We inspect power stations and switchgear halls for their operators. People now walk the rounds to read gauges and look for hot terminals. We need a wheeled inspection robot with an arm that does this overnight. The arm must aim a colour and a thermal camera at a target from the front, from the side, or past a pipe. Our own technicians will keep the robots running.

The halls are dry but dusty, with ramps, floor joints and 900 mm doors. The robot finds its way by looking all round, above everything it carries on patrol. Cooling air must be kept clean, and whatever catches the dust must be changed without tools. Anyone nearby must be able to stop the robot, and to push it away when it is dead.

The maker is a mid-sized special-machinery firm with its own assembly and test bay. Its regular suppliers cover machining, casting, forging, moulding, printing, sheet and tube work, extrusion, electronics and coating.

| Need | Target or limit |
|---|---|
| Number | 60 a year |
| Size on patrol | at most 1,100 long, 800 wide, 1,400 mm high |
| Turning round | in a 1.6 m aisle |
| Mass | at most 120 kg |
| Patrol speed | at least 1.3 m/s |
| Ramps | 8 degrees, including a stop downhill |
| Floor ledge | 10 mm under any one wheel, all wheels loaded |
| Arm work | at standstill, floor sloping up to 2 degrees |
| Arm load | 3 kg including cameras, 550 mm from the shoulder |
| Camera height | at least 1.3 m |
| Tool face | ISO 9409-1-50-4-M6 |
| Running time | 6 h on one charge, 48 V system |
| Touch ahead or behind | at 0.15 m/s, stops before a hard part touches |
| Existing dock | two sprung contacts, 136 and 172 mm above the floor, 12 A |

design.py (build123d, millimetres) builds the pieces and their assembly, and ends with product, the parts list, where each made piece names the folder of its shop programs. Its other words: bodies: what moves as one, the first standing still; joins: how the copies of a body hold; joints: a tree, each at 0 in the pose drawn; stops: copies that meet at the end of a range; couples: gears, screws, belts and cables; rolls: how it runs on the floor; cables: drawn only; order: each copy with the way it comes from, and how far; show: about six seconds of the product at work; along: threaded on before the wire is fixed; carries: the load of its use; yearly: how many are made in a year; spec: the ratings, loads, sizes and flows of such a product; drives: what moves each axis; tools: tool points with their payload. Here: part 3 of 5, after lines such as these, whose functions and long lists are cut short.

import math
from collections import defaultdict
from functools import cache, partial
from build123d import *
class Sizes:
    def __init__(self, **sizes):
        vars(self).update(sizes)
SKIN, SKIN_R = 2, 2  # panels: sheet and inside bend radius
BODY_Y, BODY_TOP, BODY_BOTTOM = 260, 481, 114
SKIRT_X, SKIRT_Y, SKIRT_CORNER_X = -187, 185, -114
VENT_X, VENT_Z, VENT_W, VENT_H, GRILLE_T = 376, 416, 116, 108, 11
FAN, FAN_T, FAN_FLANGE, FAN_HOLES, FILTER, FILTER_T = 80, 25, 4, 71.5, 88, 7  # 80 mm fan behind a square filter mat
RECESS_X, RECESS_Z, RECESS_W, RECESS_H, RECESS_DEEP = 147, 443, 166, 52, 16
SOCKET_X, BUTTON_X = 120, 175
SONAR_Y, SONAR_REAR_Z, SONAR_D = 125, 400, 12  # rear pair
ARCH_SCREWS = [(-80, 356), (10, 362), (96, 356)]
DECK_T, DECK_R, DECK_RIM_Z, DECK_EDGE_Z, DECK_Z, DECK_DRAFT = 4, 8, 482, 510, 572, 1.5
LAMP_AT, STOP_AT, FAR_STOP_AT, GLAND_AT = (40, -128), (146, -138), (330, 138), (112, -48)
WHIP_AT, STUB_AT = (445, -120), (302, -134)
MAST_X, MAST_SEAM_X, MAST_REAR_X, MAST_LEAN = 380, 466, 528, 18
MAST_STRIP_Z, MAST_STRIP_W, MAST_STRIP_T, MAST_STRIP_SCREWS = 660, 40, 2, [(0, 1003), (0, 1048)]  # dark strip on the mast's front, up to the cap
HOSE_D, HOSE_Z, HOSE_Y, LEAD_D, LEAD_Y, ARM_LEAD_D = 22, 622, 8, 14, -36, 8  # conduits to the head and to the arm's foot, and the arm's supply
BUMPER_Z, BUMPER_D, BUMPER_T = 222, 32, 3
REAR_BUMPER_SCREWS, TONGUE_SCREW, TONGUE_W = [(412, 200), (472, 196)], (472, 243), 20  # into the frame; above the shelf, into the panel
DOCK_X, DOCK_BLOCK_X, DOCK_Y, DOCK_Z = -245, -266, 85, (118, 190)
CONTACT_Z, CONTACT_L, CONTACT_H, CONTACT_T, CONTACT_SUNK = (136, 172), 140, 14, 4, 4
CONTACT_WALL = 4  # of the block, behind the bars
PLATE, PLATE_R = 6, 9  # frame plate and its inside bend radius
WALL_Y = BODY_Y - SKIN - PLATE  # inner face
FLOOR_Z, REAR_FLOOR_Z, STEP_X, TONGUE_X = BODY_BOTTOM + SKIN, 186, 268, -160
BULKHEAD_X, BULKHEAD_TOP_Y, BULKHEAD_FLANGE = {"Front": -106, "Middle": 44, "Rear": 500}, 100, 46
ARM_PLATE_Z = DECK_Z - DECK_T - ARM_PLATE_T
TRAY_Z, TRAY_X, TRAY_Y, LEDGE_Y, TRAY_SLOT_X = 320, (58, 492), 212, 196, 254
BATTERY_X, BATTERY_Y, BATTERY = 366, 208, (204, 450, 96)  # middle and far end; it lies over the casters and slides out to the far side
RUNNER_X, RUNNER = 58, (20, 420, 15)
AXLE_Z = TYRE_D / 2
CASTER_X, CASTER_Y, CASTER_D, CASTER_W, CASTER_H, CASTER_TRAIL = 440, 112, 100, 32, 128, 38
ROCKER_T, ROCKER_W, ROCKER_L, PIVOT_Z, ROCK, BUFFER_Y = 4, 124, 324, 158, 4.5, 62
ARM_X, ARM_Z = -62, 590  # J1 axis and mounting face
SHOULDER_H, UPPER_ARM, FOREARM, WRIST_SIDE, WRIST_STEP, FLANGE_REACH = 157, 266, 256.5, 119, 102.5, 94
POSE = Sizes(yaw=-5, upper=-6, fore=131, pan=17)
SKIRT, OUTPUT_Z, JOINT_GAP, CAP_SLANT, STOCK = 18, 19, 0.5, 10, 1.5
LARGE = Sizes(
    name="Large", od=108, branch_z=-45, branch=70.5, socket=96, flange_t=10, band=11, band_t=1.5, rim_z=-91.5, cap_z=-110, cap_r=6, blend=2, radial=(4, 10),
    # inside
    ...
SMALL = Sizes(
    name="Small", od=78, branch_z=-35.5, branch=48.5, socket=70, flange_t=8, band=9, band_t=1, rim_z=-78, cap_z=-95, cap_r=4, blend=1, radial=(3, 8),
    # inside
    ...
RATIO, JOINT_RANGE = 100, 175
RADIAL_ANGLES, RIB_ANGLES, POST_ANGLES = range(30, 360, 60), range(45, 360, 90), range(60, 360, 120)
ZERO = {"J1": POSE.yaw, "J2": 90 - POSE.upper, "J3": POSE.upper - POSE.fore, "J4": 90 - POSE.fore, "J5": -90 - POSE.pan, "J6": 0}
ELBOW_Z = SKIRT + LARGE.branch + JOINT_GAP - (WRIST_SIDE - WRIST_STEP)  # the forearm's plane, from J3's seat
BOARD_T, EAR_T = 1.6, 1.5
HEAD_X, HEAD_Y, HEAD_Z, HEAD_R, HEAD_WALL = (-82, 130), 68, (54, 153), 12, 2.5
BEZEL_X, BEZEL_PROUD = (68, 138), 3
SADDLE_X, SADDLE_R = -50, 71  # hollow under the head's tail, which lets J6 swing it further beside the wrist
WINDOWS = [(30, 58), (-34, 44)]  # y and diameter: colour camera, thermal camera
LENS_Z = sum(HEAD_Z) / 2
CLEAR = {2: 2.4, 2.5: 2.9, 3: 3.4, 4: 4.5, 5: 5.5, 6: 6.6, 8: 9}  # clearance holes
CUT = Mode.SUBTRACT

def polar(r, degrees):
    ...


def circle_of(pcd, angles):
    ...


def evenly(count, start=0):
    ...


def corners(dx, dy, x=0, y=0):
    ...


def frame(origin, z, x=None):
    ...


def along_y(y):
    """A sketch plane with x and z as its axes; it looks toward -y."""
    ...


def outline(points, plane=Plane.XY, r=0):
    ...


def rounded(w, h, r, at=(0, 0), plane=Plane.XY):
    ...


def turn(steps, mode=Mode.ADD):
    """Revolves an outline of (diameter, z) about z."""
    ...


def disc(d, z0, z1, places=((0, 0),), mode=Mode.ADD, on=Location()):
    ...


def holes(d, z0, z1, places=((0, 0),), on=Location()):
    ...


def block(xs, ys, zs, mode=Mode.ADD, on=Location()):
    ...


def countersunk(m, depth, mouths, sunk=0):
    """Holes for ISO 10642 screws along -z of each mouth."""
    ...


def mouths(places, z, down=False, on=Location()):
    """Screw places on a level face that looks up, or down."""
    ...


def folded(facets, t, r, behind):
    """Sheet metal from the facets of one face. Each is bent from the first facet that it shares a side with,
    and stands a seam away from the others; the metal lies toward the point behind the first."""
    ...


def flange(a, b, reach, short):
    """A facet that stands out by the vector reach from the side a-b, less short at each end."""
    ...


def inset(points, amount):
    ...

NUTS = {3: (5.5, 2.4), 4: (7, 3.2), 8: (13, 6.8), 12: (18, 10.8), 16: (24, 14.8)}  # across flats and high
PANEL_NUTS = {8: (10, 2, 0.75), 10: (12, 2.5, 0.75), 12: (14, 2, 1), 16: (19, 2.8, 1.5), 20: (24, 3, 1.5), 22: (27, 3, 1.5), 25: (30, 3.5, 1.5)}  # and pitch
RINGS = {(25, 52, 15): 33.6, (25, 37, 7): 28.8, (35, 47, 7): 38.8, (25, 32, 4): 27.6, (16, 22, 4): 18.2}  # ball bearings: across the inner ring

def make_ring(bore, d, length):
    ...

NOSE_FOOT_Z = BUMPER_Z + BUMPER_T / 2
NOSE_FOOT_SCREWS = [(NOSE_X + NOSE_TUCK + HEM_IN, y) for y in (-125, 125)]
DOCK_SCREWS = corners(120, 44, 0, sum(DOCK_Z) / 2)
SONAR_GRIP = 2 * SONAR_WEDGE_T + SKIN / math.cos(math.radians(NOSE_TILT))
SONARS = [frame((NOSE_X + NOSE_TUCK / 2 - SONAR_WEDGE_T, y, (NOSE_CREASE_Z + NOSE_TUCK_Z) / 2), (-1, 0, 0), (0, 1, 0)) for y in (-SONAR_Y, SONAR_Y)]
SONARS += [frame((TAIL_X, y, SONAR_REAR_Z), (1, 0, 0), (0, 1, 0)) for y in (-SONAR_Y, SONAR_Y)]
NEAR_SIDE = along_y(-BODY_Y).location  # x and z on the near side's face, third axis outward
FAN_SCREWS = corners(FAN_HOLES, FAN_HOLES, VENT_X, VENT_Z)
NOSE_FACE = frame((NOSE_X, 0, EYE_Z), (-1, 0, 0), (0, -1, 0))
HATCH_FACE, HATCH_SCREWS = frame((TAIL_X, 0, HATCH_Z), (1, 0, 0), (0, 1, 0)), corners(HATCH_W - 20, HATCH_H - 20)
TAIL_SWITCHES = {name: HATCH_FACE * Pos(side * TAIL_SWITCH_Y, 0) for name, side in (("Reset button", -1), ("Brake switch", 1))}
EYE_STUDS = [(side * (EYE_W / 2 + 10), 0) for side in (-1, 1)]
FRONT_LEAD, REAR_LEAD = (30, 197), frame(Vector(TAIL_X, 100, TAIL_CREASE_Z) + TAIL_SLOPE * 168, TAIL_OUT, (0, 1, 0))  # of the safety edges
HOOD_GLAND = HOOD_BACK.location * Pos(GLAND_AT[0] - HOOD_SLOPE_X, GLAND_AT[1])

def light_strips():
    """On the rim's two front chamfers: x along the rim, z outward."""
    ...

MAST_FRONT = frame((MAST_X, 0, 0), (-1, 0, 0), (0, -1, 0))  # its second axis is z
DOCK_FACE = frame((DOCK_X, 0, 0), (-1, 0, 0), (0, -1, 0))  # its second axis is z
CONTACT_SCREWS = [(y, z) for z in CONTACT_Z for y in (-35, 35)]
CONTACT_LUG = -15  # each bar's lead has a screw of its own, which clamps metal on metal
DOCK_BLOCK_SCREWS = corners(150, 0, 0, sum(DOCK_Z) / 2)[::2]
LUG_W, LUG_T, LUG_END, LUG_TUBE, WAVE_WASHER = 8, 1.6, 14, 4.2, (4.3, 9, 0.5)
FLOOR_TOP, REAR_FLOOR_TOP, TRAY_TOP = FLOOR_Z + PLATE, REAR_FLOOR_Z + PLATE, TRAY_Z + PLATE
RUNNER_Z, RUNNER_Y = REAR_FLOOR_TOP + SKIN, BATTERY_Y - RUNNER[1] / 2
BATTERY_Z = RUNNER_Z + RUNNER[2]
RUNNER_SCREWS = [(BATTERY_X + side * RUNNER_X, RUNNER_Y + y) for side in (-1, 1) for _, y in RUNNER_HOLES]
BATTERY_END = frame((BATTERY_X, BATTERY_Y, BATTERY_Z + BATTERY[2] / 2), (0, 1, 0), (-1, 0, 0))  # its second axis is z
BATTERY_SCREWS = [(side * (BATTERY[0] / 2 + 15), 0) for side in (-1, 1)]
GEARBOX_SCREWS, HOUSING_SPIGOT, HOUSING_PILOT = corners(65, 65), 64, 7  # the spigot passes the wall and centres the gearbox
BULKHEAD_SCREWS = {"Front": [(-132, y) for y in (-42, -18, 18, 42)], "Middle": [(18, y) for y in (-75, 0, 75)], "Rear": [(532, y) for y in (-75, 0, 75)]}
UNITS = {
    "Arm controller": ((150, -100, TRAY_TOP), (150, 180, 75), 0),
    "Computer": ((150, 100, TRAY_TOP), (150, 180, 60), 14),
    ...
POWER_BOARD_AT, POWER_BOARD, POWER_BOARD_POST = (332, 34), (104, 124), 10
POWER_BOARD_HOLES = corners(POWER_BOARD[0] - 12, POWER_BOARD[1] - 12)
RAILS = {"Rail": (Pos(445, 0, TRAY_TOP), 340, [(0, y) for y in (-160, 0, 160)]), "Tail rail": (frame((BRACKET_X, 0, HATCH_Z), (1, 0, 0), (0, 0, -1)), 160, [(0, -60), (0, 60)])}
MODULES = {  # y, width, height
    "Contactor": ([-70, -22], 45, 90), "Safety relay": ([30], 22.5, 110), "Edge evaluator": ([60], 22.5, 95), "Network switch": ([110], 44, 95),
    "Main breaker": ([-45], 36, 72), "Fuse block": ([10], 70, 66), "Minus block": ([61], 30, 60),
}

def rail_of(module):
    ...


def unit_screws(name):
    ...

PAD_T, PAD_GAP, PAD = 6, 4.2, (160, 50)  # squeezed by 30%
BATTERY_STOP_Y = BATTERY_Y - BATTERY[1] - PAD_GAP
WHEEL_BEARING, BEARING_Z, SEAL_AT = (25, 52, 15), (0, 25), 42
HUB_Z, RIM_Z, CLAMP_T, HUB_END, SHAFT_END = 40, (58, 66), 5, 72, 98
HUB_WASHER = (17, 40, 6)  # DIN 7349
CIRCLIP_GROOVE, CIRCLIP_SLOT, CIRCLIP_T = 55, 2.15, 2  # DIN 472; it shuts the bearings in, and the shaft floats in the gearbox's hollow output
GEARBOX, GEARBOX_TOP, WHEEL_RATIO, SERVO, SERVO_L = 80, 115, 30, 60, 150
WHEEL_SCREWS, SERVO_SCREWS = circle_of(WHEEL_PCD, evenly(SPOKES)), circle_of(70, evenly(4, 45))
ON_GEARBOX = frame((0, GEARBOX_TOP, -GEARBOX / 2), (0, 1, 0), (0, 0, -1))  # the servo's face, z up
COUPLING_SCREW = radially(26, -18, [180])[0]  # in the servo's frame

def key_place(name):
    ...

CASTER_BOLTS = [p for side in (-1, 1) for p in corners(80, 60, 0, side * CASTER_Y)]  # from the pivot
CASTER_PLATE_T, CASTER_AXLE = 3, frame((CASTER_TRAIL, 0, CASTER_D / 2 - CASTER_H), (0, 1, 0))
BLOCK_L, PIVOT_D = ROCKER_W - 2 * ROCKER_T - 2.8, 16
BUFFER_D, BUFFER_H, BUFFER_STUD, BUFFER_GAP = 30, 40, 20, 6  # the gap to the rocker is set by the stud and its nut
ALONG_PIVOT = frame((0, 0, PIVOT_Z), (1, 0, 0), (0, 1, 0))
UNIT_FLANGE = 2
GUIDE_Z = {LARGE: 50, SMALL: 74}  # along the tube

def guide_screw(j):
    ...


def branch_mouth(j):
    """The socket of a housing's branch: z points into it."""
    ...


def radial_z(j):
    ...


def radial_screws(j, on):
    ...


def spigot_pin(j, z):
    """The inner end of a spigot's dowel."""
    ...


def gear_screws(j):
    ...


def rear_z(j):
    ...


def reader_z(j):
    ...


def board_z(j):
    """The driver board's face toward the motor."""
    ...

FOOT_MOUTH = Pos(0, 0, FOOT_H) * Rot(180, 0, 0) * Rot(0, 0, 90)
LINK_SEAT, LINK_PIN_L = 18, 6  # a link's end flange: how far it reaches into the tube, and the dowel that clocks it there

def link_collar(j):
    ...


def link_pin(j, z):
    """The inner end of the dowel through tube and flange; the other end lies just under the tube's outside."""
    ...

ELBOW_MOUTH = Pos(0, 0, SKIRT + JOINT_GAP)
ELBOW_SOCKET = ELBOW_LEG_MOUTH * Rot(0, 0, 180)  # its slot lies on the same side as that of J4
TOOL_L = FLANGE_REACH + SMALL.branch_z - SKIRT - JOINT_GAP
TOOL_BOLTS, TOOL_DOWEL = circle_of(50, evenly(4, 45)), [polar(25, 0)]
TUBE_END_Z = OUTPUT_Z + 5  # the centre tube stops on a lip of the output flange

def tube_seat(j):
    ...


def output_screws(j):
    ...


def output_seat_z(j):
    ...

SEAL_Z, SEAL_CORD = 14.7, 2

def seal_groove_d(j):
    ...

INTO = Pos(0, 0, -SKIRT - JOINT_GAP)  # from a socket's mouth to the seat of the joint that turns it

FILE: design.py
FOOT_AT = Pos(ARM_X, 0, ARM_Z)
OUT1 = FOOT_AT * FOOT_MOUTH * INTO
J1 = OUT1 * Rot(0, 0, -180 - POSE.yaw)
OUT2 = J1 * branch_mouth(LARGE) * INTO
J2 = OUT2 * Rot(0, 0, 90 + POSE.upper)
J3 = J2 * Pos(UPPER_ARM, 0, 0) * Rot(0, 0, 180)
OUT3 = J3 * Rot(0, 0, POSE.fore - POSE.upper - 180)
J4 = OUT3 * Pos(FOREARM, 0, ELBOW_Z) * Rot(0, 180, 0) * Pos(0, 0, -SMALL.branch_z)
OUT4 = J4 * Rot(0, 0, POSE.fore + 90)
J5 = OUT4 * INTO.inverse() * branch_mouth(SMALL).inverse()
OUT5 = J5 * Rot(0, 0, -90 + POSE.pan)
J6 = OUT5 * INTO.inverse() * branch_mouth(SMALL).inverse()
OUT6 = J6 * Rot(0, 0, 180)
TOOL_AT = OUT6 * INTO.inverse()
HEAD_AT = TOOL_AT * frame((0, 0, TOOL_L), (1, 0, 0), (0, 0, 1))


# ---------------------------------------------------------------- sensor head
def head_section(grow, x):
    return rounded(2 * (HEAD_Y + grow), HEAD_Z[1] - HEAD_Z[0] + 2 * grow, HEAD_R + grow, (0, LENS_Z), Plane.YZ.offset(x))


HEAD_FLOOR_Z = HEAD_Z[0] + HEAD_WALL
BRACKET_T, BRACKET_W, BRACKET_L = 4, 66, 46
BRACKET_SCREWS = corners(16, 36, 28)
BEZEL_SCREWS = [(102, LENS_Z + dz) for dz in (-16, 16)]
WEDGE_X, WEDGE_Y, WEDGE_Z = (BRACKET_T + 8, 118), 42, 12
WEDGE_SCREWS = [(66, y) for y in (-28, 28)]
HOSE_BLOCK = Sizes(x=(-6, 34), y=(43, 71), z=24, hose=(57, 39), screws=[(18, 50), (28, 50)], leads=(4, 51))
MICROPHONE_AT = (88, 0)
STEADY_SCREW, STEADY_BOSS = frame((2, HEAD_Y, 93), (0, 1, 0)), 12  # holds the colour camera's rear against a boss
ALONG_HEAD = Plane.YZ.location


def head_sides(grow):
    return [frame((0, side * (HEAD_Y + grow), 0), (0, side, 0), (-side, 0, 0)) * Pos(-side * x, z) for side in (-1, 1) for x, z in BEZEL_SCREWS]


@cache
def make_head_shell():
    with BuildPart() as shell:
        extrude(head_section(0, HEAD_X[0]), HEAD_X[1] - HEAD_X[0])
        fillet(shell.faces().sort_by(Axis.X)[0].edges(), 6)
        holes(2 * SADDLE_R, HEAD_X[0], SADDLE_X, on=ALONG_HEAD)
        with BuildPart(mode=CUT):
            extrude(head_section(-HEAD_WALL, HEAD_X[0] + HEAD_WALL + 1), HEAD_X[1] - HEAD_X[0])
            holes(2 * (SADDLE_R + HEAD_WALL), HEAD_X[0], SADDLE_X + HEAD_WALL, on=ALONG_HEAD)
        for at in head_sides(0):
            disc(8, -7, -1, on=at)
            holes(2.3, -7, 0, on=at)
        disc(9, -STEADY_BOSS, -1, on=STEADY_SCREW)
        holes(CLEAR[3], -STEADY_BOSS, 0, on=STEADY_SCREW)
        holes(CLEAR[4], HEAD_Z[0], HEAD_FLOOR_Z, BRACKET_SCREWS + WEDGE_SCREWS + HOSE_BLOCK.screws)
        holes(12, HEAD_Z[0], HEAD_FLOOR_Z, [HOSE_BLOCK.leads])
        holes(6, HEAD_Z[0], HEAD_FLOOR_Z, [MICROPHONE_AT])  # keeps the leads off the carrier's edge
    return shell.part


@cache
def make_head_bezel():
    front = BEZEL_X[1]
    with BuildPart() as bezel:
        extrude(head_section(BEZEL_PROUD, BEZEL_X[0]), front - BEZEL_X[0])
        fillet(bezel.faces().sort_by(Axis.X)[-1].edges(), 5)
        chamfer(bezel.faces().sort_by(Axis.X)[0].edges(), 1.5)
        extrude(head_section(0.5, BEZEL_X[0]), HEAD_X[1] - BEZEL_X[0], mode=CUT)
        for at in head_sides(0):
            disc(8, 0, 1, on=at)  # pads under the screws
        block((BEZEL_X[0], WEDGE_X[1] + 1), (-WEDGE_Y - 0.5, WEDGE_Y + 0.5), (HEAD_Z[0] - 5, HEAD_Z[0]), CUT)
        for y, d in WINDOWS:
            holes(d - 4, HEAD_X[1], front, [(y, LENS_Z)], ALONG_HEAD)
            holes(d + 0.4, front - 3, front, [(y, LENS_Z)], ALONG_HEAD)
        for at in head_sides(BEZEL_PROUD):
            holes(CLEAR[3], -BEZEL_PROUD, 0, on=at)
    return bezel.part


@cache
def make_head_bracket():
    top, y = HEAD_Z[0], BRACKET_W / 2
    face = [(0, *p) for p in ((-y, top), (-y, -18), (15 - y, -33), (y - 15, -33), (y, -18), (y, top))]
    with BuildPart() as bracket:
        add(folded([face, flange(face[0], face[-1], (BRACKET_L, 0, 0), 0)], BRACKET_T, 5, (10, 0, 0)))
        holes(CLEAR[6], 0, BRACKET_T, TOOL_BOLTS, ALONG_HEAD)
        holes(6, 0, BRACKET_T, [(0, 25)], ALONG_HEAD)
        holes(CLEAR[4], top - BRACKET_T, top, BRACKET_SCREWS)
    return bracket.part


@cache
def make_head_wedge():
    """Covers the bracket's screws and holds the microphone."""
    (x0, x1), top, wall = WEDGE_X, HEAD_Z[0], 2
    side = [(x0, WEDGE_Z), (x1 - 18, WEDGE_Z), (x1, top), (x0, top)]
    with BuildPart() as wedge:
        extrude(outline(side, along_y(WEDGE_Y)), 2 * WEDGE_Y)
        fillet(wedge.edges().filter_by(Axis.Y).group_by(Axis.Z)[0], 4)
        extrude(outline([*inset(side, wall)[:2], (x1 - wall, top), (x0 + wall, top)], along_y(WEDGE_Y - wall)), 2 * (WEDGE_Y - wall), mode=CUT)
        block((x0, x0 + wall), (-BRACKET_W / 2 - 0.5, BRACKET_W / 2 + 0.5), (top - BRACKET_T - 0.5, top), CUT)
        disc(12, WEDGE_Z + 1, top, WEDGE_SCREWS)
        holes(CLEAR[4], WEDGE_Z, top, WEDGE_SCREWS)
        holes(8.5, WEDGE_Z, top - 4, WEDGE_SCREWS)
        disc(14, WEDGE_Z + 1, WEDGE_Z + 7, [MICROPHONE_AT])
        holes(9.9, WEDGE_Z + wall, WEDGE_Z + 7, [MICROPHONE_AT])
        holes(3, WEDGE_Z, WEDGE_Z + wall, [MICROPHONE_AT])
    return wedge.part


@cache
def make_hose_block():
    b, top = HOSE_BLOCK, HEAD_Z[0]
    with BuildPart() as piece:
        extrude(rounded(b.y[1] - b.y[0], top - b.z, 5, (sum(b.y) / 2, (top + b.z) / 2), Plane.YZ.offset(b.x[0])), b.x[1] - b.x[0])
        holes(HOSE_D + 0.4, b.x[0], b.leads[0] + 7, [b.hose], ALONG_HEAD)
        for side in (-1, 1):  # two ribs catch in the hose's corrugation
            block((b.x[0] + 2, b.x[0] + 3.5), (b.hose[0] - 8, b.hose[0] + 8), (b.hose[1] + side * (HOSE_D / 2 - 0.8), b.hose[1] + side * (HOSE_D / 2 + 1)))
        holes(12, b.hose[1], top, [b.leads])
        holes(CLEAR[4], b.z, top, b.screws)
        holes(8, b.z, top - 4, b.screws)
    return piece.part


# ---------------------------------------------------------------- inside a joint
SHAFT_FLOOR, ENCODER_T, MOTOR_NOTCH = 4, 2, 110  # the motor's leads leave the rear flange at this angle


BEARING_FLOAT = 0.4  # from the rear bearing to the brake: twice what the lengths of housing, flange, reducer and shaft can stray
SPRING_PRESSED = 0.2  # the wave spring is drawn so far into the bearing


def bearing_z(j):
    return rear_z(j) + BEARING_FLOAT


def shoulder_z(j):
    return bearing_z(j) + j.bearing[2]


def spring_d(j):
    return j.bearing[1] - 0.4


def encoder_z(j):
    return reader_z(j) + 1


def input_screws(j):
    return circle_of(j.in_pcd, evenly(6))


def post_places(j):
    return circle_of(j.post_pcd, POST_ANGLES)


@cache
def make_reducer_case(j):
    """Circular spline and the outer ring of the crossed roller bearing."""
    with BuildPart() as case:
        turn([(j.gear_shaft + 0.4, j.gear_z), (j.gear_body - 1.05, j.gear_z), (j.gear_body - 0.05, j.gear_z + 0.5), (j.gear_body - 0.05, 0), (j.gear_od - 0.1, 0), (j.gear_od - 0.1, j.gear_t), (j.gear_body, j.gear_t),
              (j.gear_body, OUTPUT_Z - 2), (j.out_d + 0.4, OUTPUT_Z - 2), (j.out_d + 0.4, 12), (j.out_d + 4.4, 10), (j.out_d + 0.4, 8), (j.out_d + 0.4, 2), (j.gear_shaft + 0.4, 2)])
        holes(CLEAR[3], 0, j.gear_t, gear_screws(j))
    return case.part


@cache
def make_reducer_output(j):
    """Flexspline and the inner ring."""
    with BuildPart() as output:
        turn([(j.gear_shaft + 0.4, 2.3), (j.out_d, 2.3), (j.out_d, 8), (j.out_d + 4, 10), (j.out_d, 12), (j.out_d, OUTPUT_Z), (j.gear_shaft + 0.4, OUTPUT_Z)])
        holes(j.out_screw[0], OUTPUT_Z - 9, OUTPUT_Z, output_screws(j))
    return output.part


@cache
def make_reducer_input(j):
    """The wave generator's hollow shaft."""
    with BuildPart() as shaft:
        turn([(j.gear_bore, j.in_z), (j.in_d, j.in_z), (j.in_d, j.gear_z - 0.4), (j.gear_shaft, j.gear_z - 0.4), (j.gear_shaft, OUTPUT_Z - 0.5), (j.gear_bore, OUTPUT_Z - 0.5)])
        holes(j.in_screw, j.in_z, j.in_z + 5, input_screws(j))
    return shaft.part


@cache
def make_stator(j):
    top, low, outer, inner = j.stack_z, j.stack_z - j.stack, j.stator - 2 * j.rim, j.air + 2
    with BuildPart() as stator:
        turn([(j.air, top), (inner, top), (inner, top + j.winding), (outer, top + j.winding), (outer, top), (j.stator - 0.05, top), (j.stator - 0.05, low), (outer, low), (outer, low - j.winding),
              (inner, low - j.winding), (inner, low), (j.air, low)])
    return stator.part


BRAKE_HUB_GRIP = 0.04  # interference on the rotor shaft


def brake_hub_bore(j):
    return j.bearing[0] - 0.1


def brake_hub_z(j):
    """Where the hub's square begins, and where it ends."""
    return rear_z(j) - 1, rear_z(j) - 6


def motor_ring_bore(j):
    return j.bearing[0] - 1

@cache
def make_rotor_shaft(j):
    """It steps down to the rear: magnets, bearing, brake hub and encoder ring each have a seat and a stop."""
    front, seat, floor, end, journal = j.in_z + 3, j.stack_z + 2, j.in_z - SHAFT_FLOOR, encoder_z(j), j.bearing[0]
    shoulder, bore = min(j.rotor - 0.04, RINGS[j.bearing] - 0.4), j.tube_bearing[1] + 0.03
    hub, hub_end, ring = brake_hub_bore(j) + BRAKE_HUB_GRIP, brake_hub_z(j)[1], motor_ring_bore(j) - 0.04
    with BuildPart() as shaft:
        turn([(j.in_d + 0.63, front), (j.rotor + 4, front), (j.rotor + 4, seat), (j.rotor - 0.04, seat), (j.rotor - 0.04, seat - j.stack - 4.5), (shoulder, seat - j.stack - 5.5), (shoulder, shoulder_z(j)),
              (journal + 0.01, shoulder_z(j)), (journal + 0.01, bearing_z(j)), (hub, bearing_z(j)), (hub, hub_end), (journal - 0.2, hub_end - 0.5), (journal - 0.2, end + ENCODER_T),
              (ring, end + ENCODER_T), (ring, end + 0.3), (ring - 0.6, end), (bore + 0.6, end),
              (bore, end + 0.3), (bore, floor), (j.gear_bore, floor), (j.gear_bore, j.in_z), (j.in_d + 0.03, j.in_z), (j.in_d + 0.03, front - 0.3)])
        holes(CLEAR[j.in_screw] - 0.2, floor, j.in_z, input_screws(j))
    return shaft.part


def rear_notches(j):
    """Angle and inner radius of the ways for the motor's leads and the harness."""
    return [(MOTOR_NOTCH, j.air / 2 + 3), (0, j.brake[0] / 2 + 2)]


NOTCH_W = 12


def rear_d(j):
    return j.od - 2 * j.wall - 4


@cache
def make_rear_flange(j):
    """The reducer locates the rotor shaft; the rear bearing's outer ring slides in this seat, and a wave spring presses it rearward."""
    seat, lip, spigot, top = j.bearing[1] + 0.02, j.bearing[0] + 5, j.stator - 0.04, j.stack_z - j.stack
    inner, floor = j.stator - 2 * j.rim + 0.4, shoulder_z(j) + j.spring[2]
    with BuildPart() as piece:
        turn([(seat + 0.8, rear_z(j)), (rear_d(j), rear_z(j)), (rear_d(j), j.sleeve_z), (spigot, j.sleeve_z), (spigot, top - 0.4), (spigot - 0.8, top), (inner, top), (inner, j.sleeve_z),
              (lip, j.sleeve_z), (lip, floor), (seat, floor), (seat, rear_z(j) + 0.4)])
        holes(CLEAR[j.rear_screw[0]], rear_z(j), j.sleeve_z, circle_of(j.rear_pcd, RIB_ANGLES))
        holes(3, rear_z(j), j.sleeve_z, post_places(j))
        for angle, r in rear_notches(j):
            extrude(rounded(60, NOTCH_W, 4, (r + 30, 0), Plane.XY.offset(rear_z(j)).rotated((0, 0, angle))), 30, mode=CUT)
    return piece.part


@cache
def make_wave_spring(j):
    bore, thick, high = j.spring
    wave = (high + SPRING_PRESSED - thick) / 2
    rims = [Edge.make_spline([(*polar(d / 2, a), wave + polar(wave, 3 * a)[0]) for a in evenly(36)], periodic=True) for d in (bore, spring_d(j))]
    with BuildPart() as spring:
        extrude(Face.make_surface_from_curves(*rims), thick, dir=(0, 0, 1))
    return spring.part


def ears(j, z0, z1):
    """Three lugs that the standoffs clamp."""
    for angle in POST_ANGLES:
        extrude(rounded(14, 7, 3.4, (j.post_pcd / 2 - 3.5, 0), Plane.XY.offset(z0).rotated((0, 0, angle))), z1 - z0)
    holes(3.2, z0, z1, post_places(j))


def brake_square(j):
    """Across the flats and across the corners."""
    return j.bearing[0] + 4, j.bearing[0] + 7


@cache
def make_brake_hub(j):
    """Pressed on against the bearing's inner ring; the brake's disc floats on its square."""
    bore, nose, top, (flats, d), (start, end) = brake_hub_bore(j), RINGS[j.bearing] - 0.4, bearing_z(j), brake_square(j), brake_hub_z(j)
    with BuildPart() as hub:
        turn([(bore + 0.6, top), (nose, top), (nose, start), (d, start), (d, end + 0.5), (d - 1, end), (bore, end), (bore, top - 0.3)])
        with PolarLocations((flats + d) / 2, 4):
            Box(d, d, -2 * end, mode=CUT)
    return hub.part


@cache
def make_brake_body(j):
    d, thick, top, hub = *j.brake, rear_z(j), brake_square(j)[1] + 1
    with BuildPart() as body:
        turn([(hub, top), (d, top), (d, top - thick), (hub, top - thick), (hub, top - 4.2), (d - 7, top - 4.2), (d - 7, top - 2), (hub, top - 2)])
        ears(j, top - EAR_T, top)
    return body.part


@cache
def make_brake_disc(j):
    flats, across_corners = brake_square(j)
    with BuildPart() as piece:
        with BuildSketch(Plane.XY.offset(rear_z(j) - 2.2)):
            Circle(j.brake[0] / 2 - 4)
            with BuildSketch(mode=CUT):
                Rectangle(flats + 0.08, flats + 0.08)
                Circle(across_corners / 2 + 0.2, mode=Mode.INTERSECT)
        extrude(amount=-1.8)
    return piece.part


def reader_d(j):
    return j.post_pcd - (18 if j is LARGE else 14)


@cache
def make_reader(j):
    top = reader_z(j)
    with BuildPart() as reader:
        disc(reader_d(j), top - BOARD_T, top)
        holes(j.tube[0], top - BOARD_T, top)
        ears(j, top - BOARD_T, top)
    return reader.part


# All sockets of a driver board lie on its cap side. Those for 48 V (XT30) and motor (MR30) lie flat and look toward the way that their cores come by.
BOARD_NOTCHES, BOARD_NOTCH_DEEP = {"branch": (0, 12), "motor": (124, 12), "signal": (90, 8)}, 5  # angle and width
SOCKET_HEADINGS, PLUG_ROOM = {"axial": 210, "branch": 35, "motor": 90}, 17  # in front of each mouth, for the plug and the cores' bend
UPRIGHT_SOCKETS = {"axial CAN": (-4.8, 6.5), "branch CAN": (3, 6.5), "encoder": (-3.8, 14), "brake": (5.5, 14)}  # from the edge of the board's hole


def board_way(j, name):
    """Where leads pass the board: its middle hole or a notch in its rim."""
    return Vector() if name == "axial" else Vector(polar((j.board_d - BOARD_NOTCH_DEEP) / 2, BOARD_NOTCHES[name][0]))


def driver_socket(j, name):
    """The mouth of a flat socket, or the middle of an upright one."""
    if name in UPRIGHT_SOCKETS:
        return Vector(UPRIGHT_SOCKETS[name]) + Vector(0, j.board_hole / 2)
    return board_way(j, name) - Vector(polar(PLUG_ROOM, SOCKET_HEADINGS[name]))


@cache
def make_driver_board(j):
    """It is fitted face down, so that its y is the joint's -y."""
    with BuildPart() as board:
        disc(j.board_d, 0, BOARD_T)
        holes(j.board_hole, 0, BOARD_T)
        holes(3.2, 0, BOARD_T, post_places(j))
        for angle, width in BOARD_NOTCHES.values():
            extrude(rounded(2 * BOARD_NOTCH_DEEP, width, 1.5, (j.board_d / 2, 0), Plane.XY.rotated((0, 0, -angle))), BOARD_T, mode=CUT)
    return board.part


@cache
def make_o_ring(j):
    with BuildPart() as ring:
        Torus((seal_groove_d(j) + SEAL_CORD) / 2, SEAL_CORD / 2)
    return ring.part


def make_rotor(j):
    return make_ring(j.rotor, j.air - 1.2, j.stack + 4)


def make_motor_encoder_ring(j):
    return make_ring(motor_ring_bore(j), j.bearing[0] + 14, ENCODER_T)


def output_ring_bore(j):
    return j.tube[0] + 2


def make_output_encoder_ring(j):
    return make_ring(output_ring_bore(j), j.tube_bearing[1] - 1, ENCODER_T)


HUB_LIP, HUB_COLLAR = 1, ENCODER_T + 1


@cache
def make_encoder_hub(j):
    """Caps the centre tube's rear end, and carries the output's encoder ring beside a bearing that runs in the rotor shaft."""
    ring, collar, journal, end = output_ring_bore(j) - 0.03, RINGS[j.tube_bearing] - 0.4, j.tube_bearing[0] + 0.01, HUB_COLLAR + j.tube_bearing[2] + 1
    with BuildPart() as hub:
        turn([(j.tube[1], 0.4), (j.tube[1] + 0.8, 0), (ring - 0.6, 0), (ring, 0.3), (ring, ENCODER_T), (collar, ENCODER_T), (collar, HUB_COLLAR), (journal, HUB_COLLAR), (journal, end - 0.3), (journal - 0.6, end),
              (tube_seat(j) + 0.6, end), (tube_seat(j), end - 0.3), (tube_seat(j), HUB_LIP), (j.tube[1], HUB_LIP)])
    return hub.part


@cache
def make_harness_bush(j):
    """Guards the twisting harness at each end of the centre tube. It is slit, to go on after the plugs have passed."""
    bore = j.tube[1]
    with BuildPart() as bush:
        turn([(bore - 1, -0.8), (bore + 1.2, -0.8), (bore + 1.2, 0), (bore + 0.4, 0), (bore + 0.4, 4), (bore - 0.6, 5), (bore - 2, 5), (bore - 2, -0.3)])
        block((0, bore), (-0.2, 0.2), (-1, 5), CUT)
    return bush.part


def centre_tube_l(j):
    return TUBE_END_Z - encoder_z(j) - HUB_LIP


def make_centre_tube(j):
    return make_ring(*j.tube[::-1], centre_tube_l(j))


CARRIER_T = 4
CARRIER_TOP = HEAD_FLOOR_Z + CARRIER_T
CAMERAS = {"Colour camera": (WINDOWS[0][0], 52, 62, 116, 48), "Thermal camera": (WINDOWS[1][0], 42, 42, 62, 36)}  # y; width, height, length, lens
CAMERA_X = HEAD_X[1] - 22


def camera_screws(name):
    return [(CAMERA_X - x, CAMERAS[name][0] + y) for x, y in ((8, 0), (28, -10), (28, 10))]


@cache
def make_carrier():
    with BuildPart() as carrier:
        extrude(rounded(CAMERA_X + 14, 112, 4, (CAMERA_X / 2 - 3, 0), Plane.XY.offset(HEAD_FLOOR_Z)), CARRIER_T)
        holes(4, HEAD_FLOOR_Z, CARRIER_TOP, BRACKET_SCREWS + WEDGE_SCREWS + HOSE_BLOCK.screws)
        holes(14, HEAD_FLOOR_Z, CARRIER_TOP, [MICROPHONE_AT])
        extrude(rounded(14, 28, 6, (HOSE_BLOCK.leads[0], HOSE_BLOCK.leads[1] + 6), Plane.XY.offset(HEAD_FLOOR_Z)), CARRIER_T, mode=CUT)
        countersunk(3, CARRIER_T, mouths([p for name in CAMERAS for p in camera_screws(name)], HEAD_FLOOR_Z, down=True), sunk=0.1)
    return carrier.part


@cache
def make_camera(name):
    y, width, high, length, lens = CAMERAS[name]
    with BuildPart() as camera:
        extrude(rounded(width, high, 4, (y, LENS_Z), Plane.YZ.offset(CAMERA_X)), -length)
        disc(lens, CAMERA_X, HEAD_X[1] + 3, [(y, LENS_Z)], on=ALONG_HEAD)
        block((CAMERA_X - 34, CAMERA_X - 2), (y - 15, y + 15), (CARRIER_TOP, LENS_Z))
        holes(3, CARRIER_TOP, CARRIER_TOP + 7, camera_screws(name))
        if name == "Colour camera":
            holes(3, -STEADY_BOSS - 6, 0, on=STEADY_SCREW)
    return camera.part


# ---------------------------------------------------------------- where each copy lies, and the order of assembly
# Screws in metal go in with threadlocker. The high-tensile ones are of class 12.9, the others stainless.
SCREWS = {
    "Panel screw": "ISO7380 M4x8", "Rail screw": "ISO7380 M4x6", "Deck screw": "ISO7380 M5x12", "Bumper screw": "ISO7380 M5x12", "Runner screw": "ISO10642 M5x25",
    "Tray screw": "ISO4762 M4x12", "Unit screw": "ISO4762 M4x8", "Board screw": "ISO7380 M3x6", "Arm plate screw": "ISO10642 M6x25", "Foot bolt": "ISO4762 M8x45",
    "Mast bolt": "ISO4762 M8x16", "Pivot bolt": "ISO4762 M8x20", "Caster bolt": "ISO4017 M8x20", "Gearbox screw": "ISO4762 M6x25", "Servo screw": "ISO4762 M5x16",
    "Battery screw": "ISO4762 M6x12", "Wheel screw": "ISO10642 M6x20", "Plastic screw": "TAPPING 4.2x13", "Dock block screw": "TAPPING 4.2x16", "Fan screw": "ISO7380 M4x12", "Bezel screw": "TAPPING 2.9x9.5",
    "Scanner screw": "ISO4762 M4x12", "Mast cap screw": "ISO7380 M4x40", "Reducer screw": "ISO4762 M3x16", "Joint cap screw": "ISO10642 M3x8", "Lug screw": "ISO4762 M4x6",
    "Tool screw": "ISO4762 M6x12", "Head screw": "ISO4762 M4x12", "Camera screw": "ISO10642 M3x10", "Steady screw": "ISO7380 M3x16", "Guide screw": "ISO7380 M4x20",
}
for j in (LARGE, SMALL):
    SCREWS |= {f"{j.name} rear screw": "ISO4762 M{}x{}".format(*j.rear_screw), f"{j.name} input screw": f"ISO4762 M{j.in_screw}x8",
               f"{j.name} output screw": "ISO4762 M{}x{}".format(*j.out_screw), f"{j.name} socket screw": "ISO10642 M{}x{}".format(*j.radial)}
PLACES, BODIES, JOINS, JOINTS, COUPLES, DRIVES, WHEELS = defaultdict(list), defaultdict(list, chassis=[]), [], [], [], [], []
HERE, X, Y, Z = Location(), Vector(1, 0, 0), Vector(0, 1, 0), Vector(0, 0, 1)


def listed(vector):
    return [round(v, 4) + 0.0 for v in vector]


def way_of(at, way=Z):
    return (at * Pos(way)).position - at.position


def hinge(name, on, moves, at, **words):
    JOINTS.append({"name": name, "type": "hinge", "on": on, "moves": moves, "at": listed(at.position), "axis": listed(way_of(at)), **words})


def join(kind, one, *others):
    JOINS.extend([one, other, kind] for other in others)


class Stage:
    """Steps of assembly in a frame of their own. Moves lead from a piece's place outward."""

    def __init__(self, name, body="chassis", at=HERE):
        self.name, self.body, self.at, self.steps = name, body, at, []

    def copy(self, name, at=HERE, body=None):
        PLACES[name].append(self.at * at)
        BODIES[body or self.body].append(f"{name}-{len(PLACES[name])}")
        return BODIES[body or self.body][-1]

    def step(self, copies, *moves, **words):
        moves = [way_of(self.at, move) for move in moves]
        if len(moves) == 1:
            words |= {"from": listed(moves[0].normalized()), "travel": round(moves[0].length)}
        elif moves:
            words["path"] = [listed(move) for move in moves]
        self.steps.append({"put": copies, **words})
        return copies

    def put(self, name, *moves, at=HERE, body=None, **words):
        return self.step([self.copy(name, at, body)], *moves, **words)[0]

    def fit(self, name, places, travel=60, body=None):
        """Copies that come against their own z, or along it if travel is negative."""
        ways = defaultdict(list)
        for at in places:
            ways[tuple(listed(way_of(at)))].append(self.copy(name, at, body))
        return [copy for way, copies in ways.items() for copy in self.step(copies, Vector(way) * travel)]

    def add(self, stage, *moves):
        self.steps.append({"group": stage.name, "steps": stage.steps})
        self.step([f"@{stage.name}"], *moves)

    def through_panel(self, names, at, thread, panel, *nut_moves):
        """A fitting from the front and its nut from behind."""
        self.step([self.copy(name, at) for name in names], way_of(at) * 70)
        self.put(f"Panel nut M{thread}", *(nut_moves or [way_of(at) * -50]), at=at * Pos(0, 0, -panel - PANEL_NUTS[thread][1]))


def weld_frame():
    stage = Stage("frame")
    floor = stage.put("Floor")
    tray = Stage("battery tray")
    channel = tray.put("Battery tray")
    join("press", channel, *tray.fit("Clinch nut M6", mouths(BATTERY_SCREWS, -SKIN, True, BATTERY_END), 20))
    stage.add(tray, Z * 30)
    join("weld", floor, channel)
    bulkheads = [stage.put(f"{which} bulkhead", Z * 100) for which in BULKHEAD_X]
    walls = [stage.put("Wall", Y * side * 60, at=Pos(0, side * (WALL_Y + PLATE / 2) + PLATE / 2)) for side in (-1, 1)]
    for wall, at in zip(walls, (Pos(0, -WALL_Y, TRAY_Z), Pos(0, WALL_Y, TRAY_Z - PLATE) * Rot(180, 0, 0))):
        join("weld", wall, floor, *bulkheads, stage.put("Ledge", Z * 260, at=at))
    join("weld", floor, *bulkheads)
    join("weld", stage.put("Top ring", Z * 100), *walls, *bulkheads)
    for bulkhead, places in zip(bulkheads, BULKHEAD_SCREWS.values()):
        join("press", bulkhead, *stage.fit("Clinch nut M6", mouths(places, ARM_PLATE_Z - PLATE, down=True), 20))
    return stage


def build_buffer(at):
    stage = Stage(f"buffer at {at[1]}", at=Pos(at))
    stage.put("Buffer", at=Pos(0, 0, CASTER_H + ROCKER_T + BUFFER_GAP + BUFFER_H))
    stage.put("Buffer nut", Z * 30, at=Pos(0, 0, REAR_FLOOR_Z - NUTS[8][1]))
    return stage


def build_rocker():
    stage = Stage("rocker", "rocker", Pos(CASTER_X, 0))
    stage.put("Rocker")
    for side, y in (("near", -CASTER_Y), ("far", CASTER_Y)):
        at = Pos(0, y, CASTER_H)
        stage.step([stage.copy("Caster plate", at), stage.copy("Caster fork", at, f"{side} fork"), wheel := stage.copy("Caster wheel", at * CASTER_AXLE, f"{side} caster")], Z * -40)
        hinge(f"{side} swivel", "rocker", f"{side} fork", stage.at * at)
        hinge(f"{side} caster", f"{side} fork", f"{side} caster", stage.at * at * CASTER_AXLE)
        WHEELS.append([f"{side} caster", wheel])
    stage.fit("Caster bolt", mouths(CASTER_BOLTS, CASTER_H + ROCKER_T))
    for x, y in CASTER_BOLTS:
        stage.put("Caster nut", Z * -14, Vector(math.copysign(60, x), 2 * (y - math.copysign(CASTER_Y, y))), at=Pos(x, y, CASTER_H - CASTER_PLATE_T) * Rot(180, 0, 0))
    pivot = Stage("pivot", at=stage.at)
    join("press", pivot.put("Pivot block"), *pivot.fit("Pivot bush", [ALONG_PIVOT * Rot(a, 0, 0) * Pos(0, 0, BLOCK_L / 2) for a in (0, 180)], 30))
    stage.add(pivot, Z * 70)
    stage.fit("Pivot screw", [ALONG_PIVOT * Pos(0, 0, ROCKER_W / 2 - ROCKER_T) * Rot(180, 0, 0)], 150)
    stage.fit("Pivot nut", [ALONG_PIVOT * Pos(0, 0, ROCKER_W / 2)], 30)
    hinge("rocker", "chassis", "rocker", stage.at * ALONG_PIVOT, range=[-ROCK, ROCK], holds_by="load")  # it follows an uneven floor
    return stage


AXLES = {"near": frame((0, -WALL_Y, AXLE_Z), (0, -1, 0), (1, 0, 0)), "far": frame((0, WALL_Y, AXLE_Z), (0, 1, 0), (-1, 0, 0))}
SPIN = {"near": Rot(0, 0, 180), "far": HERE}


def fit_wheel_drive(main, side):
    at, spin, wheel, rotor = AXLES[side], SPIN[side], f"{side} wheel", f"{side} motor"
    unit = Stage(f"{side} bearing unit", at=at)
    housing, inner = unit.put("Bearing housing"), []
    for z in BEARING_Z[::-1]:
        rings = unit.step([unit.copy("Wheel bearing outer", Pos(0, 0, z)), unit.copy("Wheel bearing inner", Pos(0, 0, z), wheel)], Z * -60)
        join("press", housing, rings[0])
        inner.append(rings[1])
        if z:
            unit.step([unit.copy("Outer spacer", Pos(0, 0, WHEEL_BEARING[2])), unit.copy("Inner spacer", Pos(0, 0, WHEEL_BEARING[2]), wheel)], Z * -40)
    join("snap", housing, unit.put("Bore circlip", Z * -30, at=Pos(0, 0, -CIRCLIP_T)))
    shaft = unit.put("Wheel shaft", Z * -100, at=spin, body=wheel)
    join("press", shaft, *inner)
    join("press", housing, unit.put("Shaft seal", Z * 60, at=Pos(0, 0, SEAL_AT + 7) * Rot(180, 0, 0)))
    unit.fit("Gearbox key", [spin * key_place("Gearbox key")], 30, wheel)
    drive = Stage(f"{side} gear motor", at=at)
    _, output, coupling = drive.step([drive.copy("Gearbox case"), drive.copy("Gearbox output", spin, wheel), drive.copy("Gearbox input", ON_GEARBOX, rotor)])
    motor = drive.step([drive.copy("Servo case", ON_GEARBOX), drive.copy("Servo rotor", ON_GEARBOX, rotor)], Y * 50)
    drive.fit("Servo screw", mouths(SERVO_SCREWS, 8, on=ON_GEARBOX), 170)
    drive.fit("Set screw", [ON_GEARBOX * COUPLING_SCREW], 40, rotor)
    site = Stage(side, at=at)
    site.add(unit, Z * 90)
    site.add(drive, Z * -66, Y * 450)
    site.fit("Gearbox screw", mouths(GEARBOX_SCREWS, PLATE + 8), 100)
    site.put("Hub key", way_of(spin, X) * 4.2, Z * 60, at=spin * key_place("Hub key"), body=wheel)
    site.put("Hub", Z * 60, at=spin, body=wheel)
    site.put("Hub washer", Z * 30, at=Pos(0, 0, HUB_END), body=wheel)
    site.put("Hub nut", Z * 30, at=Pos(0, 0, HUB_END + HUB_WASHER[2]), body=wheel)
    main.steps += site.steps
    hinge(wheel, "chassis", wheel, at)
    hinge(rotor, "chassis", rotor, at * ON_GEARBOX)
    COUPLES.append({"follows": rotor, "drive": wheel, "ratio": WHEEL_RATIO, "between": [coupling, output], "unit": True})
    DRIVES.append({"joint": wheel, "by": motor, "rated": 34, "peak": 80, "speed": 520, "brake": True})


def fit_wheel(main, side):
    site = Stage(side, f"{side} wheel", AXLES[side] * SPIN[side])
    *_, tyre = site.step([site.copy("Rim"), site.copy("Wheel disc", Pos(0, 0, RIM_Z[0] - 10)), site.copy("Tyre")], Z * 90)
    site.put("Clamp disc", Z * 40)
    site.fit("Wheel screw", mouths(WHEEL_SCREWS, RIM_Z[1] + CLAMP_T))
    main.steps += site.steps
    WHEELS.insert(0, [f"{side} wheel", tyre])


POWER_BOARD_ON = Pos(*POWER_BOARD_AT, TRAY_TOP + POWER_BOARD_POST)


def fit_runners(main):
    for side in (-1, 1):
        main.put("Runner", Z * 18, Y * 500, at=Pos(BATTERY_X + side * RUNNER_X, RUNNER_Y, RUNNER_Z))
    main.fit("Runner screw", mouths(RUNNER_SCREWS, BATTERY_Z - 1), 300)
    join("glue", "Battery tray-1", main.put("Battery pad", Y * 550, at=frame((BATTERY_X, BATTERY_STOP_Y, BATTERY_Z + PAD[1] / 2 + 5), Y, X)))


def fit_modules(stage, name):
    """Each has a spring clip of its own, which also goes on and off from the front"""
    at, length, screws = RAILS[name]
    rail = stage.put(name, way_of(at) * 100, at=at)
    stage.fit("Rail screw", mouths(screws, 1, on=at), 100)
    for module, (ys, _, _) in MODULES.items():
        for y in ys * (rail_of(module) == name):
            join("clamp", rail, stage.put(module, Y * (length / 2 + 70 - y), at=at * Pos(0, y)))


def build_tail_rail():
    stage, (at, _, screws) = Stage("breaker and fuses"), RAILS["Tail rail"]
    join("press", stage.put("Rail bracket", at=at), *stage.fit("Clinch nut M4", mouths(screws, -SKIN, True, at), 20))
    fit_modules(stage, "Tail rail")
    return stage


def fit_units(stage, level, travel):
    for name, (at, _, _) in UNITS.items():
        if at[2] == level:
            stage.put(name, Z * travel, at=Pos(at))
            stage.fit("Unit screw", mouths(unit_screws(name), level + UNIT_FLANGE), travel)


def build_tray():
    stage = Stage("electronics")
    stage.put("Tray")
    fit_units(stage, TRAY_TOP, 100)
    stage.fit("Standoff 10", mouths(POWER_BOARD_HOLES, -POWER_BOARD_POST, on=POWER_BOARD_ON), 100)
    stage.put("Power board", Z * 100, at=POWER_BOARD_ON)
    stage.fit("Board screw", mouths(POWER_BOARD_HOLES, BOARD_T, on=POWER_BOARD_ON), 100)
    fit_modules(stage, "Rail")
    return stage


def build_bumper(end):
    stage = Stage(f"{end.lower()} bumper")
    way = X * (-1 if end == "Front" else 1)
    plate, rail = stage.put(f"{end} bumper plate"), stage.put(f"{end} bumper rail", way * 60)
    join("weld", plate, rail)
    if end == "Rear":
        join("weld", plate, *(stage.put("Bumper lug", Z * -20, at=frame((0, y, 0), -Y, X)) for y in (-BODY_Y, BODY_Y + BUMPER_T)))
    join("glue", rail, stage.put(f"{end} safety edge", in_place="opened"))
    return stage


CONTACT_FACE = DOCK_FACE * Pos(0, 0, DOCK_X - DOCK_BLOCK_X - CONTACT_SUNK)
LUGS = mouths([(CONTACT_LUG, z) for z in CONTACT_Z], 0, True, CONTACT_FACE)


def build_skirt():
    contacts = Stage("charging block")
    contacts.put("Dock block")
    contacts.fit("Contact", mouths([(0, z) for z in CONTACT_Z], 0, on=CONTACT_FACE), 20)
    contacts.fit("Unit screw", mouths(CONTACT_SCREWS, -CONTACT_WALL, True, CONTACT_FACE), 40)
    for name, z in (("Lug", 0), ("Wave washer", LUG_T), ("Lug screw", LUG_T + WAVE_WASHER[2])):
        contacts.fit(name, [at * Pos(0, 0, z) for at in LUGS], 40)
    stage = Stage("skirt")
    stage.put("Skirt")
    stage.fit("Grommet", [frame((SKIRT_X, *FRONT_LEAD), -X)], 10)
    stage.put("Dock box", X * -30)
    stage.fit("Plastic screw", mouths(DOCK_SCREWS, DOCK_X - SKIRT_X - SKIN, True, DOCK_FACE), 90)
    stage.add(contacts, X * -30)
    stage.fit("Dock block screw", mouths(DOCK_BLOCK_SCREWS, 4, on=DOCK_FACE), 50)
    return stage


def build_end_panel(end):
    stage = Stage(f"{end.lower()} panel")
    panel = stage.put(f"{end} panel")
    if end == "Front":
        join("press", panel, *stage.fit("Clinch nut M4", mouths(NOSE_FOOT_SCREWS, NOSE_FOOT_Z + SKIN), 8))
        join("press", panel, *stage.fit("Clinch stud", mouths(EYE_STUDS, 0, True, NOSE_FACE), -30))
        stage.put("Depth camera", X * 100, at=NOSE_FACE)
        stage.fit("Camera nut", mouths(EYE_STUDS, -SKIN - 3, True, NOSE_FACE), 100)
        stage.fit("Sonar wedge", [at * side for at in SONARS[:2] for side in (HERE, Pos(0, 0, -SONAR_GRIP) * Rot(180, 0, 0))], 30)
    else:
        stage.through_panel(["Edge socket"], REAR_LEAD, 10, SKIN)
        join("press", panel, *stage.fit("Clinch nut M4", mouths(HATCH_SCREWS, -SKIN, True, HATCH_FACE), 20))
        for name, at in TAIL_SWITCHES.items():
            stage.through_panel([name], at, 22, SKIN)
    for at in SONARS[:2] if end == "Front" else SONARS[2:]:
        stage.through_panel(["Sonar"], at, SONAR_D, SONAR_GRIP if end == "Front" else SKIN)
    return stage


RECESS_AT = NEAR_SIDE * Pos(RECESS_X, RECESS_Z)
SWITCHES = {"Charging socket": NEAR_SIDE * Pos(SOCKET_X, RECESS_Z, -RECESS_DEEP), "Power button": NEAR_SIDE * Pos(BUTTON_X, RECESS_Z, -RECESS_DEEP)}


def build_side_panel(side):
    stage, out = Stage(f"{side} panel"), -1 if side == "near" else 1
    face = lambda x, z, depth=0: frame((x, out * (BODY_Y - depth), z), Y * out, X * -out)
    behind = lambda x, z: face(x, z, SKIN) * Rot(180, 0, 0)
    panel = stage.put(f"{side.title()} panel")
    join("press", panel, *stage.fit("Clinch nut M4", [behind(*TONGUE_SCREW)], 20))
    stage.put(f"{side.title()} wheel arch", Y * out * 30)
    stage.fit("Plastic screw", [behind(*p) for p in ARCH_SCREWS])
    fan = behind(VENT_X, VENT_Z)
    stage.step([stage.copy("Fan frame", fan), stage.copy("Fan rotor", fan * Pos(0, 0, 14), f"{side} fan")], Y * out * -50)
    hinge(f"{side} fan", "chassis", f"{side} fan", fan)
    for x, z in FAN_SCREWS:  # between the fan's flanges
        stage.put("Fan nut", X * math.copysign(20, x - VENT_X), at=behind(x, z) * Pos(0, 0, FAN_FLANGE))
    stage.fit("Fan screw", [face(*p) for p in FAN_SCREWS])
    stage.fit("Filter mat", [face(VENT_X, VENT_Z)], 20)
    join("snap", panel, *stage.fit("Grille", [face(VENT_X, VENT_Z)], 20))
    if side == "near":
        join("glue", panel, stage.put("Switch recess", Y * 50, at=RECESS_AT))
        for name, at in SWITCHES.items():
            stage.through_panel([name], at, 22, 2)
    return stage


def on_deck(at):
    return Pos(*at, DECK_Z)


def build_deck():
    stage = Stage("deck")
    deck = stage.put("Deck")
    for names, at, thread in ((["Lamp base", "Lamp dome"], on_deck(LAMP_AT), 22), (["Stop button", "Stop button head"], on_deck(STOP_AT), 22), (["Stop button", "Stop button head"], on_deck(FAR_STOP_AT), 22), (["Whip aerial"], on_deck(WHIP_AT), 8),
                              (["Stub aerial"], on_deck(STUB_AT), 12), (["Deck gland"], HOOD_GLAND, 16)):
        stage.through_panel(names, at, thread, DECK_T, way_of(at) * -140)
    join("glue", deck, *stage.fit("Light strip", light_strips(), 20))
    return stage


HOSE_GLAND, LEAD_GLAND = (MAST_FRONT * Pos(-y, HOSE_Z) for y in (HOSE_Y, LEAD_Y))
GLANDS = {"Deck gland": (16, ARM_LEAD_D, 24), "Lead gland": (20, LEAD_D, 34), "Hose gland": (25, HOSE_D, 44)}  # thread, cable, length


def build_mast():
    stage = Stage("mast")
    foot, front = stage.put("Mast foot"), stage.put("Mast front", X * -60)
    join("press", front, *stage.fit("Clinch nut M4", mouths(MAST_STRIP_SCREWS, -SKIN, True, MAST_FRONT), 20))
    plate = stage.put("Mast head plate", X * 120)
    rear = stage.put("Mast rear", X * 120)
    join("weld", foot, front, rear)
    join("weld", plate, front, rear)
    join("weld", front, rear)  # both seams, from end to end
    for name, at in (("Lead gland", LEAD_GLAND), ("Hose gland", HOSE_GLAND)):
        stage.through_panel([name], at, GLANDS[name][0], SKIN, X * 14, Vector((MAST_REAR_X - MAST_X) / 2 - 18, -at.position.Y), Z * -90)
    join("glue", front, stage.put("Mast strip", X * -20, at=MAST_FRONT))
    stage.fit("Panel screw", mouths(MAST_STRIP_SCREWS, MAST_STRIP_T, on=MAST_FRONT))
    join("glue", front, stage.put("Mast seal", in_place="wound"))
    return stage


ARM = [  # joint, size, housing's frame and link, output's frame and link
    ("J1", LARGE, J1, "shoulder", OUT1, "chassis"), ("J2", LARGE, J2, "upper arm", OUT2, "shoulder"), ("J3", LARGE, J3, "upper arm", OUT3, "forearm"),
    ("J4", SMALL, J4, "forearm", OUT4, "wrist 1"), ("J5", SMALL, J5, "wrist 1", OUT5, "wrist 2"), ("J6", SMALL, J6, "wrist 2", OUT6, "head"),
]
LINKS = ["chassis", "shoulder", "upper arm", "forearm", "wrist 1", "wrist 2", "head"]

def build_joint(name, j, at, link, out_at, out_link):
    """A module, built on the bench; it stays open until the harness is plugged in. Returns it with its housing."""
    stage, rotor, size, turned = Stage(name, link, at), f"{name} rotor", j.name, at.inverse() * out_at
    housing, stator = stage.put(f"{size} housing"), stage.put(f"{size} stator", Z * -80)
    stage.put(f"{size} rear flange", Z * -70)
    stage.fit(f"{size} rear screw", mouths(circle_of(j.rear_pcd, RIB_ANGLES), rear_z(j), down=True))
    gear = Stage(f"{name} reducer", rotor, at)
    _, output, wave = gear.step([gear.copy(f"{size} reducer case", body=link), gear.copy(f"{size} reducer output", turned, out_link), gear.copy(f"{size} reducer input")])
    shaft = gear.put(f"{size} rotor shaft", Z * -20)
    gear.fit(f"{size} input screw", mouths(input_screws(j), j.in_z - SHAFT_FLOOR, down=True), 70)
    magnets = gear.put(f"{size} rotor", Z * -70, at=Pos(0, 0, j.stack_z - j.stack - 2))
    stage.add(gear, Z * 110)
    stage.fit("Reducer screw", mouths(gear_screws(j), j.gear_t), 40)
    front = Stage(f"{name} output", out_link, out_at)
    flange_copy, tube = front.put(f"{size} output flange"), front.put(f"{size} centre tube", Z * -20, at=Pos(0, 0, encoder_z(j) + HUB_LIP))
    join("press", flange_copy, *front.fit("Spigot dowel", [spigot_pin(j, OUTPUT_Z + j.flange_t / 2)], 20))
    front.put(f"{size} O-ring", at=Pos(0, 0, SEAL_Z), in_place="opened")
    stage.add(front, Z * 120)
    stage.fit(f"{size} output screw", mouths(output_screws(j), output_seat_z(j), on=turned), 30, out_link)
    stage.put(f"{size} wave spring", Z * -50, at=Pos(0, 0, shoulder_z(j) - SPRING_PRESSED))
    where = Pos(0, 0, bearing_z(j))
    _, inner = stage.step([stage.copy(f"{size} bearing outer", where), stage.copy(f"{size} bearing inner", where, rotor)], Z * -50)
    brake_hub = stage.put(f"{size} brake hub", Z * -50, body=rotor)
    stage.step([stage.copy(f"{size} brake"), stage.copy(f"{size} brake disc", body=rotor)], Z * -50)
    stage.fit(f"Standoff {j.posts[0]}", mouths(post_places(j), rear_z(j) - EAR_T, down=True), 50)
    ring = stage.put(f"{size} motor encoder ring", Z * -40, at=Pos(0, 0, encoder_z(j)), body=rotor)
    end, where = Stage(f"{name} encoder hub", out_link, out_at * Pos(0, 0, encoder_z(j))), Pos(0, 0, HUB_COLLAR)
    hub = end.put(f"{size} encoder hub")
    hub_outer, hub_inner = end.step([end.copy(f"{size} tube bearing outer", where, rotor), end.copy(f"{size} tube bearing inner", where)], Z * 20)
    join("glue", hub, end.put(f"{size} output encoder ring", Z * -20))
    stage.add(end, Z * -40)
    stage.put(f"{size} encoder reader", Z * -40)
    stage.fit(f"Standoff {j.posts[1]}", mouths(post_places(j), reader_z(j) - BOARD_T, down=True), 40)
    stage.fit(f"{size} driver board", mouths([(0, 0)], board_z(j), down=True), 30)
    stage.fit(f"Standoff {j.posts[2]}", mouths(post_places(j), board_z(j) - BOARD_T, down=True), 30)
    for owner, mouth in ((hub, Pos(0, 0, encoder_z(j))), (flange_copy, Pos(0, 0, TUBE_END_Z + 1.4) * Rot(180, 0, 0))):
        join("press", owner, *stage.fit(f"{size} harness bush", [turned * mouth], -30, out_link))
    join("glue", housing, stator)
    join("glue", tube, flange_copy, hub)
    join("glue", shaft, magnets, ring, hub_outer)  # retaining compound
    join("press", shaft, inner, brake_hub)
    join("press", hub, hub_inner)
    on, moves = sorted((link, out_link), key=LINKS.index)
    hinge(name, on, moves, at, range=[ZERO[name] - JOINT_RANGE, ZERO[name] + JOINT_RANGE])
    hinge(rotor, link, rotor, at)
    COUPLES.append({"follows": rotor, "drive": name, "ratio": RATIO if moves == link else -RATIO, "between": [wave, output], "unit": True})
    DRIVES.append({"joint": name, "by": [stator, magnets], "rated": j.rated, "peak": j.peak, "speed": j.speed, "brake": True})
    return stage, housing


def fit_cap(stage, k):
    """Once the harness is plugged in from both neighbours."""
    name, j, at, link, _, _ = ARM[k]
    site = Stage(name, link, at)
    site.put(f"{j.name} cap", Z * -40)
    site.fit("Joint cap screw", mouths(post_places(j), j.cap_z, down=True), 20)
    stage.steps += site.steps


def close_socket(stage, j, mouth, owner, link):
    """Six screws, and the band that is stretched over them."""
    stage.fit(f"{j.name} socket screw", radial_screws(j, mouth), 20, link)
    join("press", owner, stage.put(f"{j.name} band", at=mouth, body=link, in_place="opened"))  # rubber that grips by its own stretch


def link_start(j, socket):
    """The frame of a link's tube, from the socket at its first end."""
    return socket * Pos(0, 0, -link_collar(j)) * Rot(180, 0, 0)


def build_link(j, name, link, one, other):
    stage = Stage(name.lower(), link)
    tube = stage.put(name, at=link_start(j, one))
    guide = link_start(j, one) * Pos(0, 0, GUIDE_Z[j])
    join("clamp", tube, *stage.fit(f"{j.name} hose guide", [guide], 100))
    stage.fit("Guide screw", [guide * guide_screw(j)], 30)
    for at in (one, other):
        end, = stage.fit(f"{j.name} link flange", [at], 40)
        join("glue", tube, end)
        join("press", end, *stage.fit("Link dowel", [at * link_pin(j, -link_collar(j) - LINK_SEAT / 2)], 20), *stage.fit("Spigot dowel", [at * spigot_pin(j, radial_z(j))], 20))
    return stage


SOCKETS, FOREARM_SOCKET = [at * branch_mouth(j) for _, j, at, *_ in ARM], OUT3 * ELBOW_SOCKET


def build_arm():
    arm, wrist, modules = Stage("arm"), Stage("wrist"), [build_joint(*row) for row in ARM]
    close = lambda stage, k: close_socket(stage, ARM[k][1], SOCKETS[k], modules[k][1], ARM[k][3])
    arm.add(modules[0][0])
    arm.add(modules[1][0], way_of(SOCKETS[0]) * -30)
    close(arm, 0)
    arm.add(build_link(LARGE, "Upper arm tube", "upper arm", *SOCKETS[1:3]), way_of(SOCKETS[1]) * -30)
    close(arm, 1)
    arm.add(modules[2][0], way_of(SOCKETS[2]) * 30)
    close(arm, 2)
    elbow = arm.put("Elbow", way_of(OUT3) * 30, at=OUT3, body="forearm")
    close_socket(arm, LARGE, OUT3 * ELBOW_MOUTH, elbow, "forearm")
    arm.add(build_link(SMALL, "Forearm tube", "forearm", FOREARM_SOCKET, SOCKETS[3]), way_of(FOREARM_SOCKET) * -30)
    close_socket(arm, SMALL, FOREARM_SOCKET, elbow, "forearm")
    wrist.add(modules[3][0])
    for k in (4, 5):
        wrist.add(modules[k][0], way_of(SOCKETS[k]) * 30)
        close(wrist, k)
    close_socket(wrist, SMALL, TOOL_AT, wrist.put("Tool flange", way_of(TOOL_AT) * 30, at=TOOL_AT, body="head"), "head")
    for k in (4, 5):
        fit_cap(wrist, k)
    arm.add(wrist, way_of(SOCKETS[3]) * 30)
    close(arm, 3)
    for k in (1, 2, 3):
        fit_cap(arm, k)
    return arm


def fit_head(main):
    box = Stage("head", "head", HEAD_AT)
    box.put("Head shell")
    optics = Stage("cameras", "head", HEAD_AT)
    optics.put("Carrier")
    for name in CAMERAS:
        optics.put(name, Z * 30)
        optics.fit("Camera screw", mouths(camera_screws(name), HEAD_FLOOR_Z + 0.1, down=True), 30)
    box.add(optics, X * 160)
    box.fit("Steady screw", [STEADY_SCREW], 30)
    box.put("Hose block", Z * -20)
    box.fit("Head screw", mouths(HOSE_BLOCK.screws, HEAD_Z[0] - 4, down=True), 50)
    front = Stage("bezel", "head", HEAD_AT)
    bezel = front.put("Head bezel")
    for name, (y, _) in zip(("Glass window", "Germanium window"), WINDOWS):
        join("glue", bezel, front.put(name, X * 20, at=ALONG_HEAD * Pos(y, LENS_Z, BEZEL_X[1] - 3)))
    box.add(front, X * 80)
    box.fit("Bezel screw", head_sides(BEZEL_PROUD), 20)
    site = Stage("tool", "head", HEAD_AT)
    join("press", "Tool flange-1", site.put("Tool dowel", X * 20, at=ALONG_HEAD * Pos(0, 25, -8)))
    site.put("Head bracket", X * 20)
    site.fit("Tool screw", mouths(TOOL_BOLTS, BRACKET_T, on=ALONG_HEAD))
    site.add(box, Z * 80)
    site.fit("Head screw", mouths(BRACKET_SCREWS, HEAD_Z[0] - BRACKET_T, down=True), 100)
    wedge = Stage("wedge", "head", HEAD_AT)
    join("glue", wedge.put("Head wedge"), wedge.put("Microphone", Z * 60, at=Pos(*MICROPHONE_AT, WEDGE_Z + 2)))
    site.add(wedge, Z * -10, X * 130)
    site.fit("Head screw", mouths(WEDGE_SCREWS, HEAD_Z[0] - 4, down=True), 70)
    main.steps += site.steps
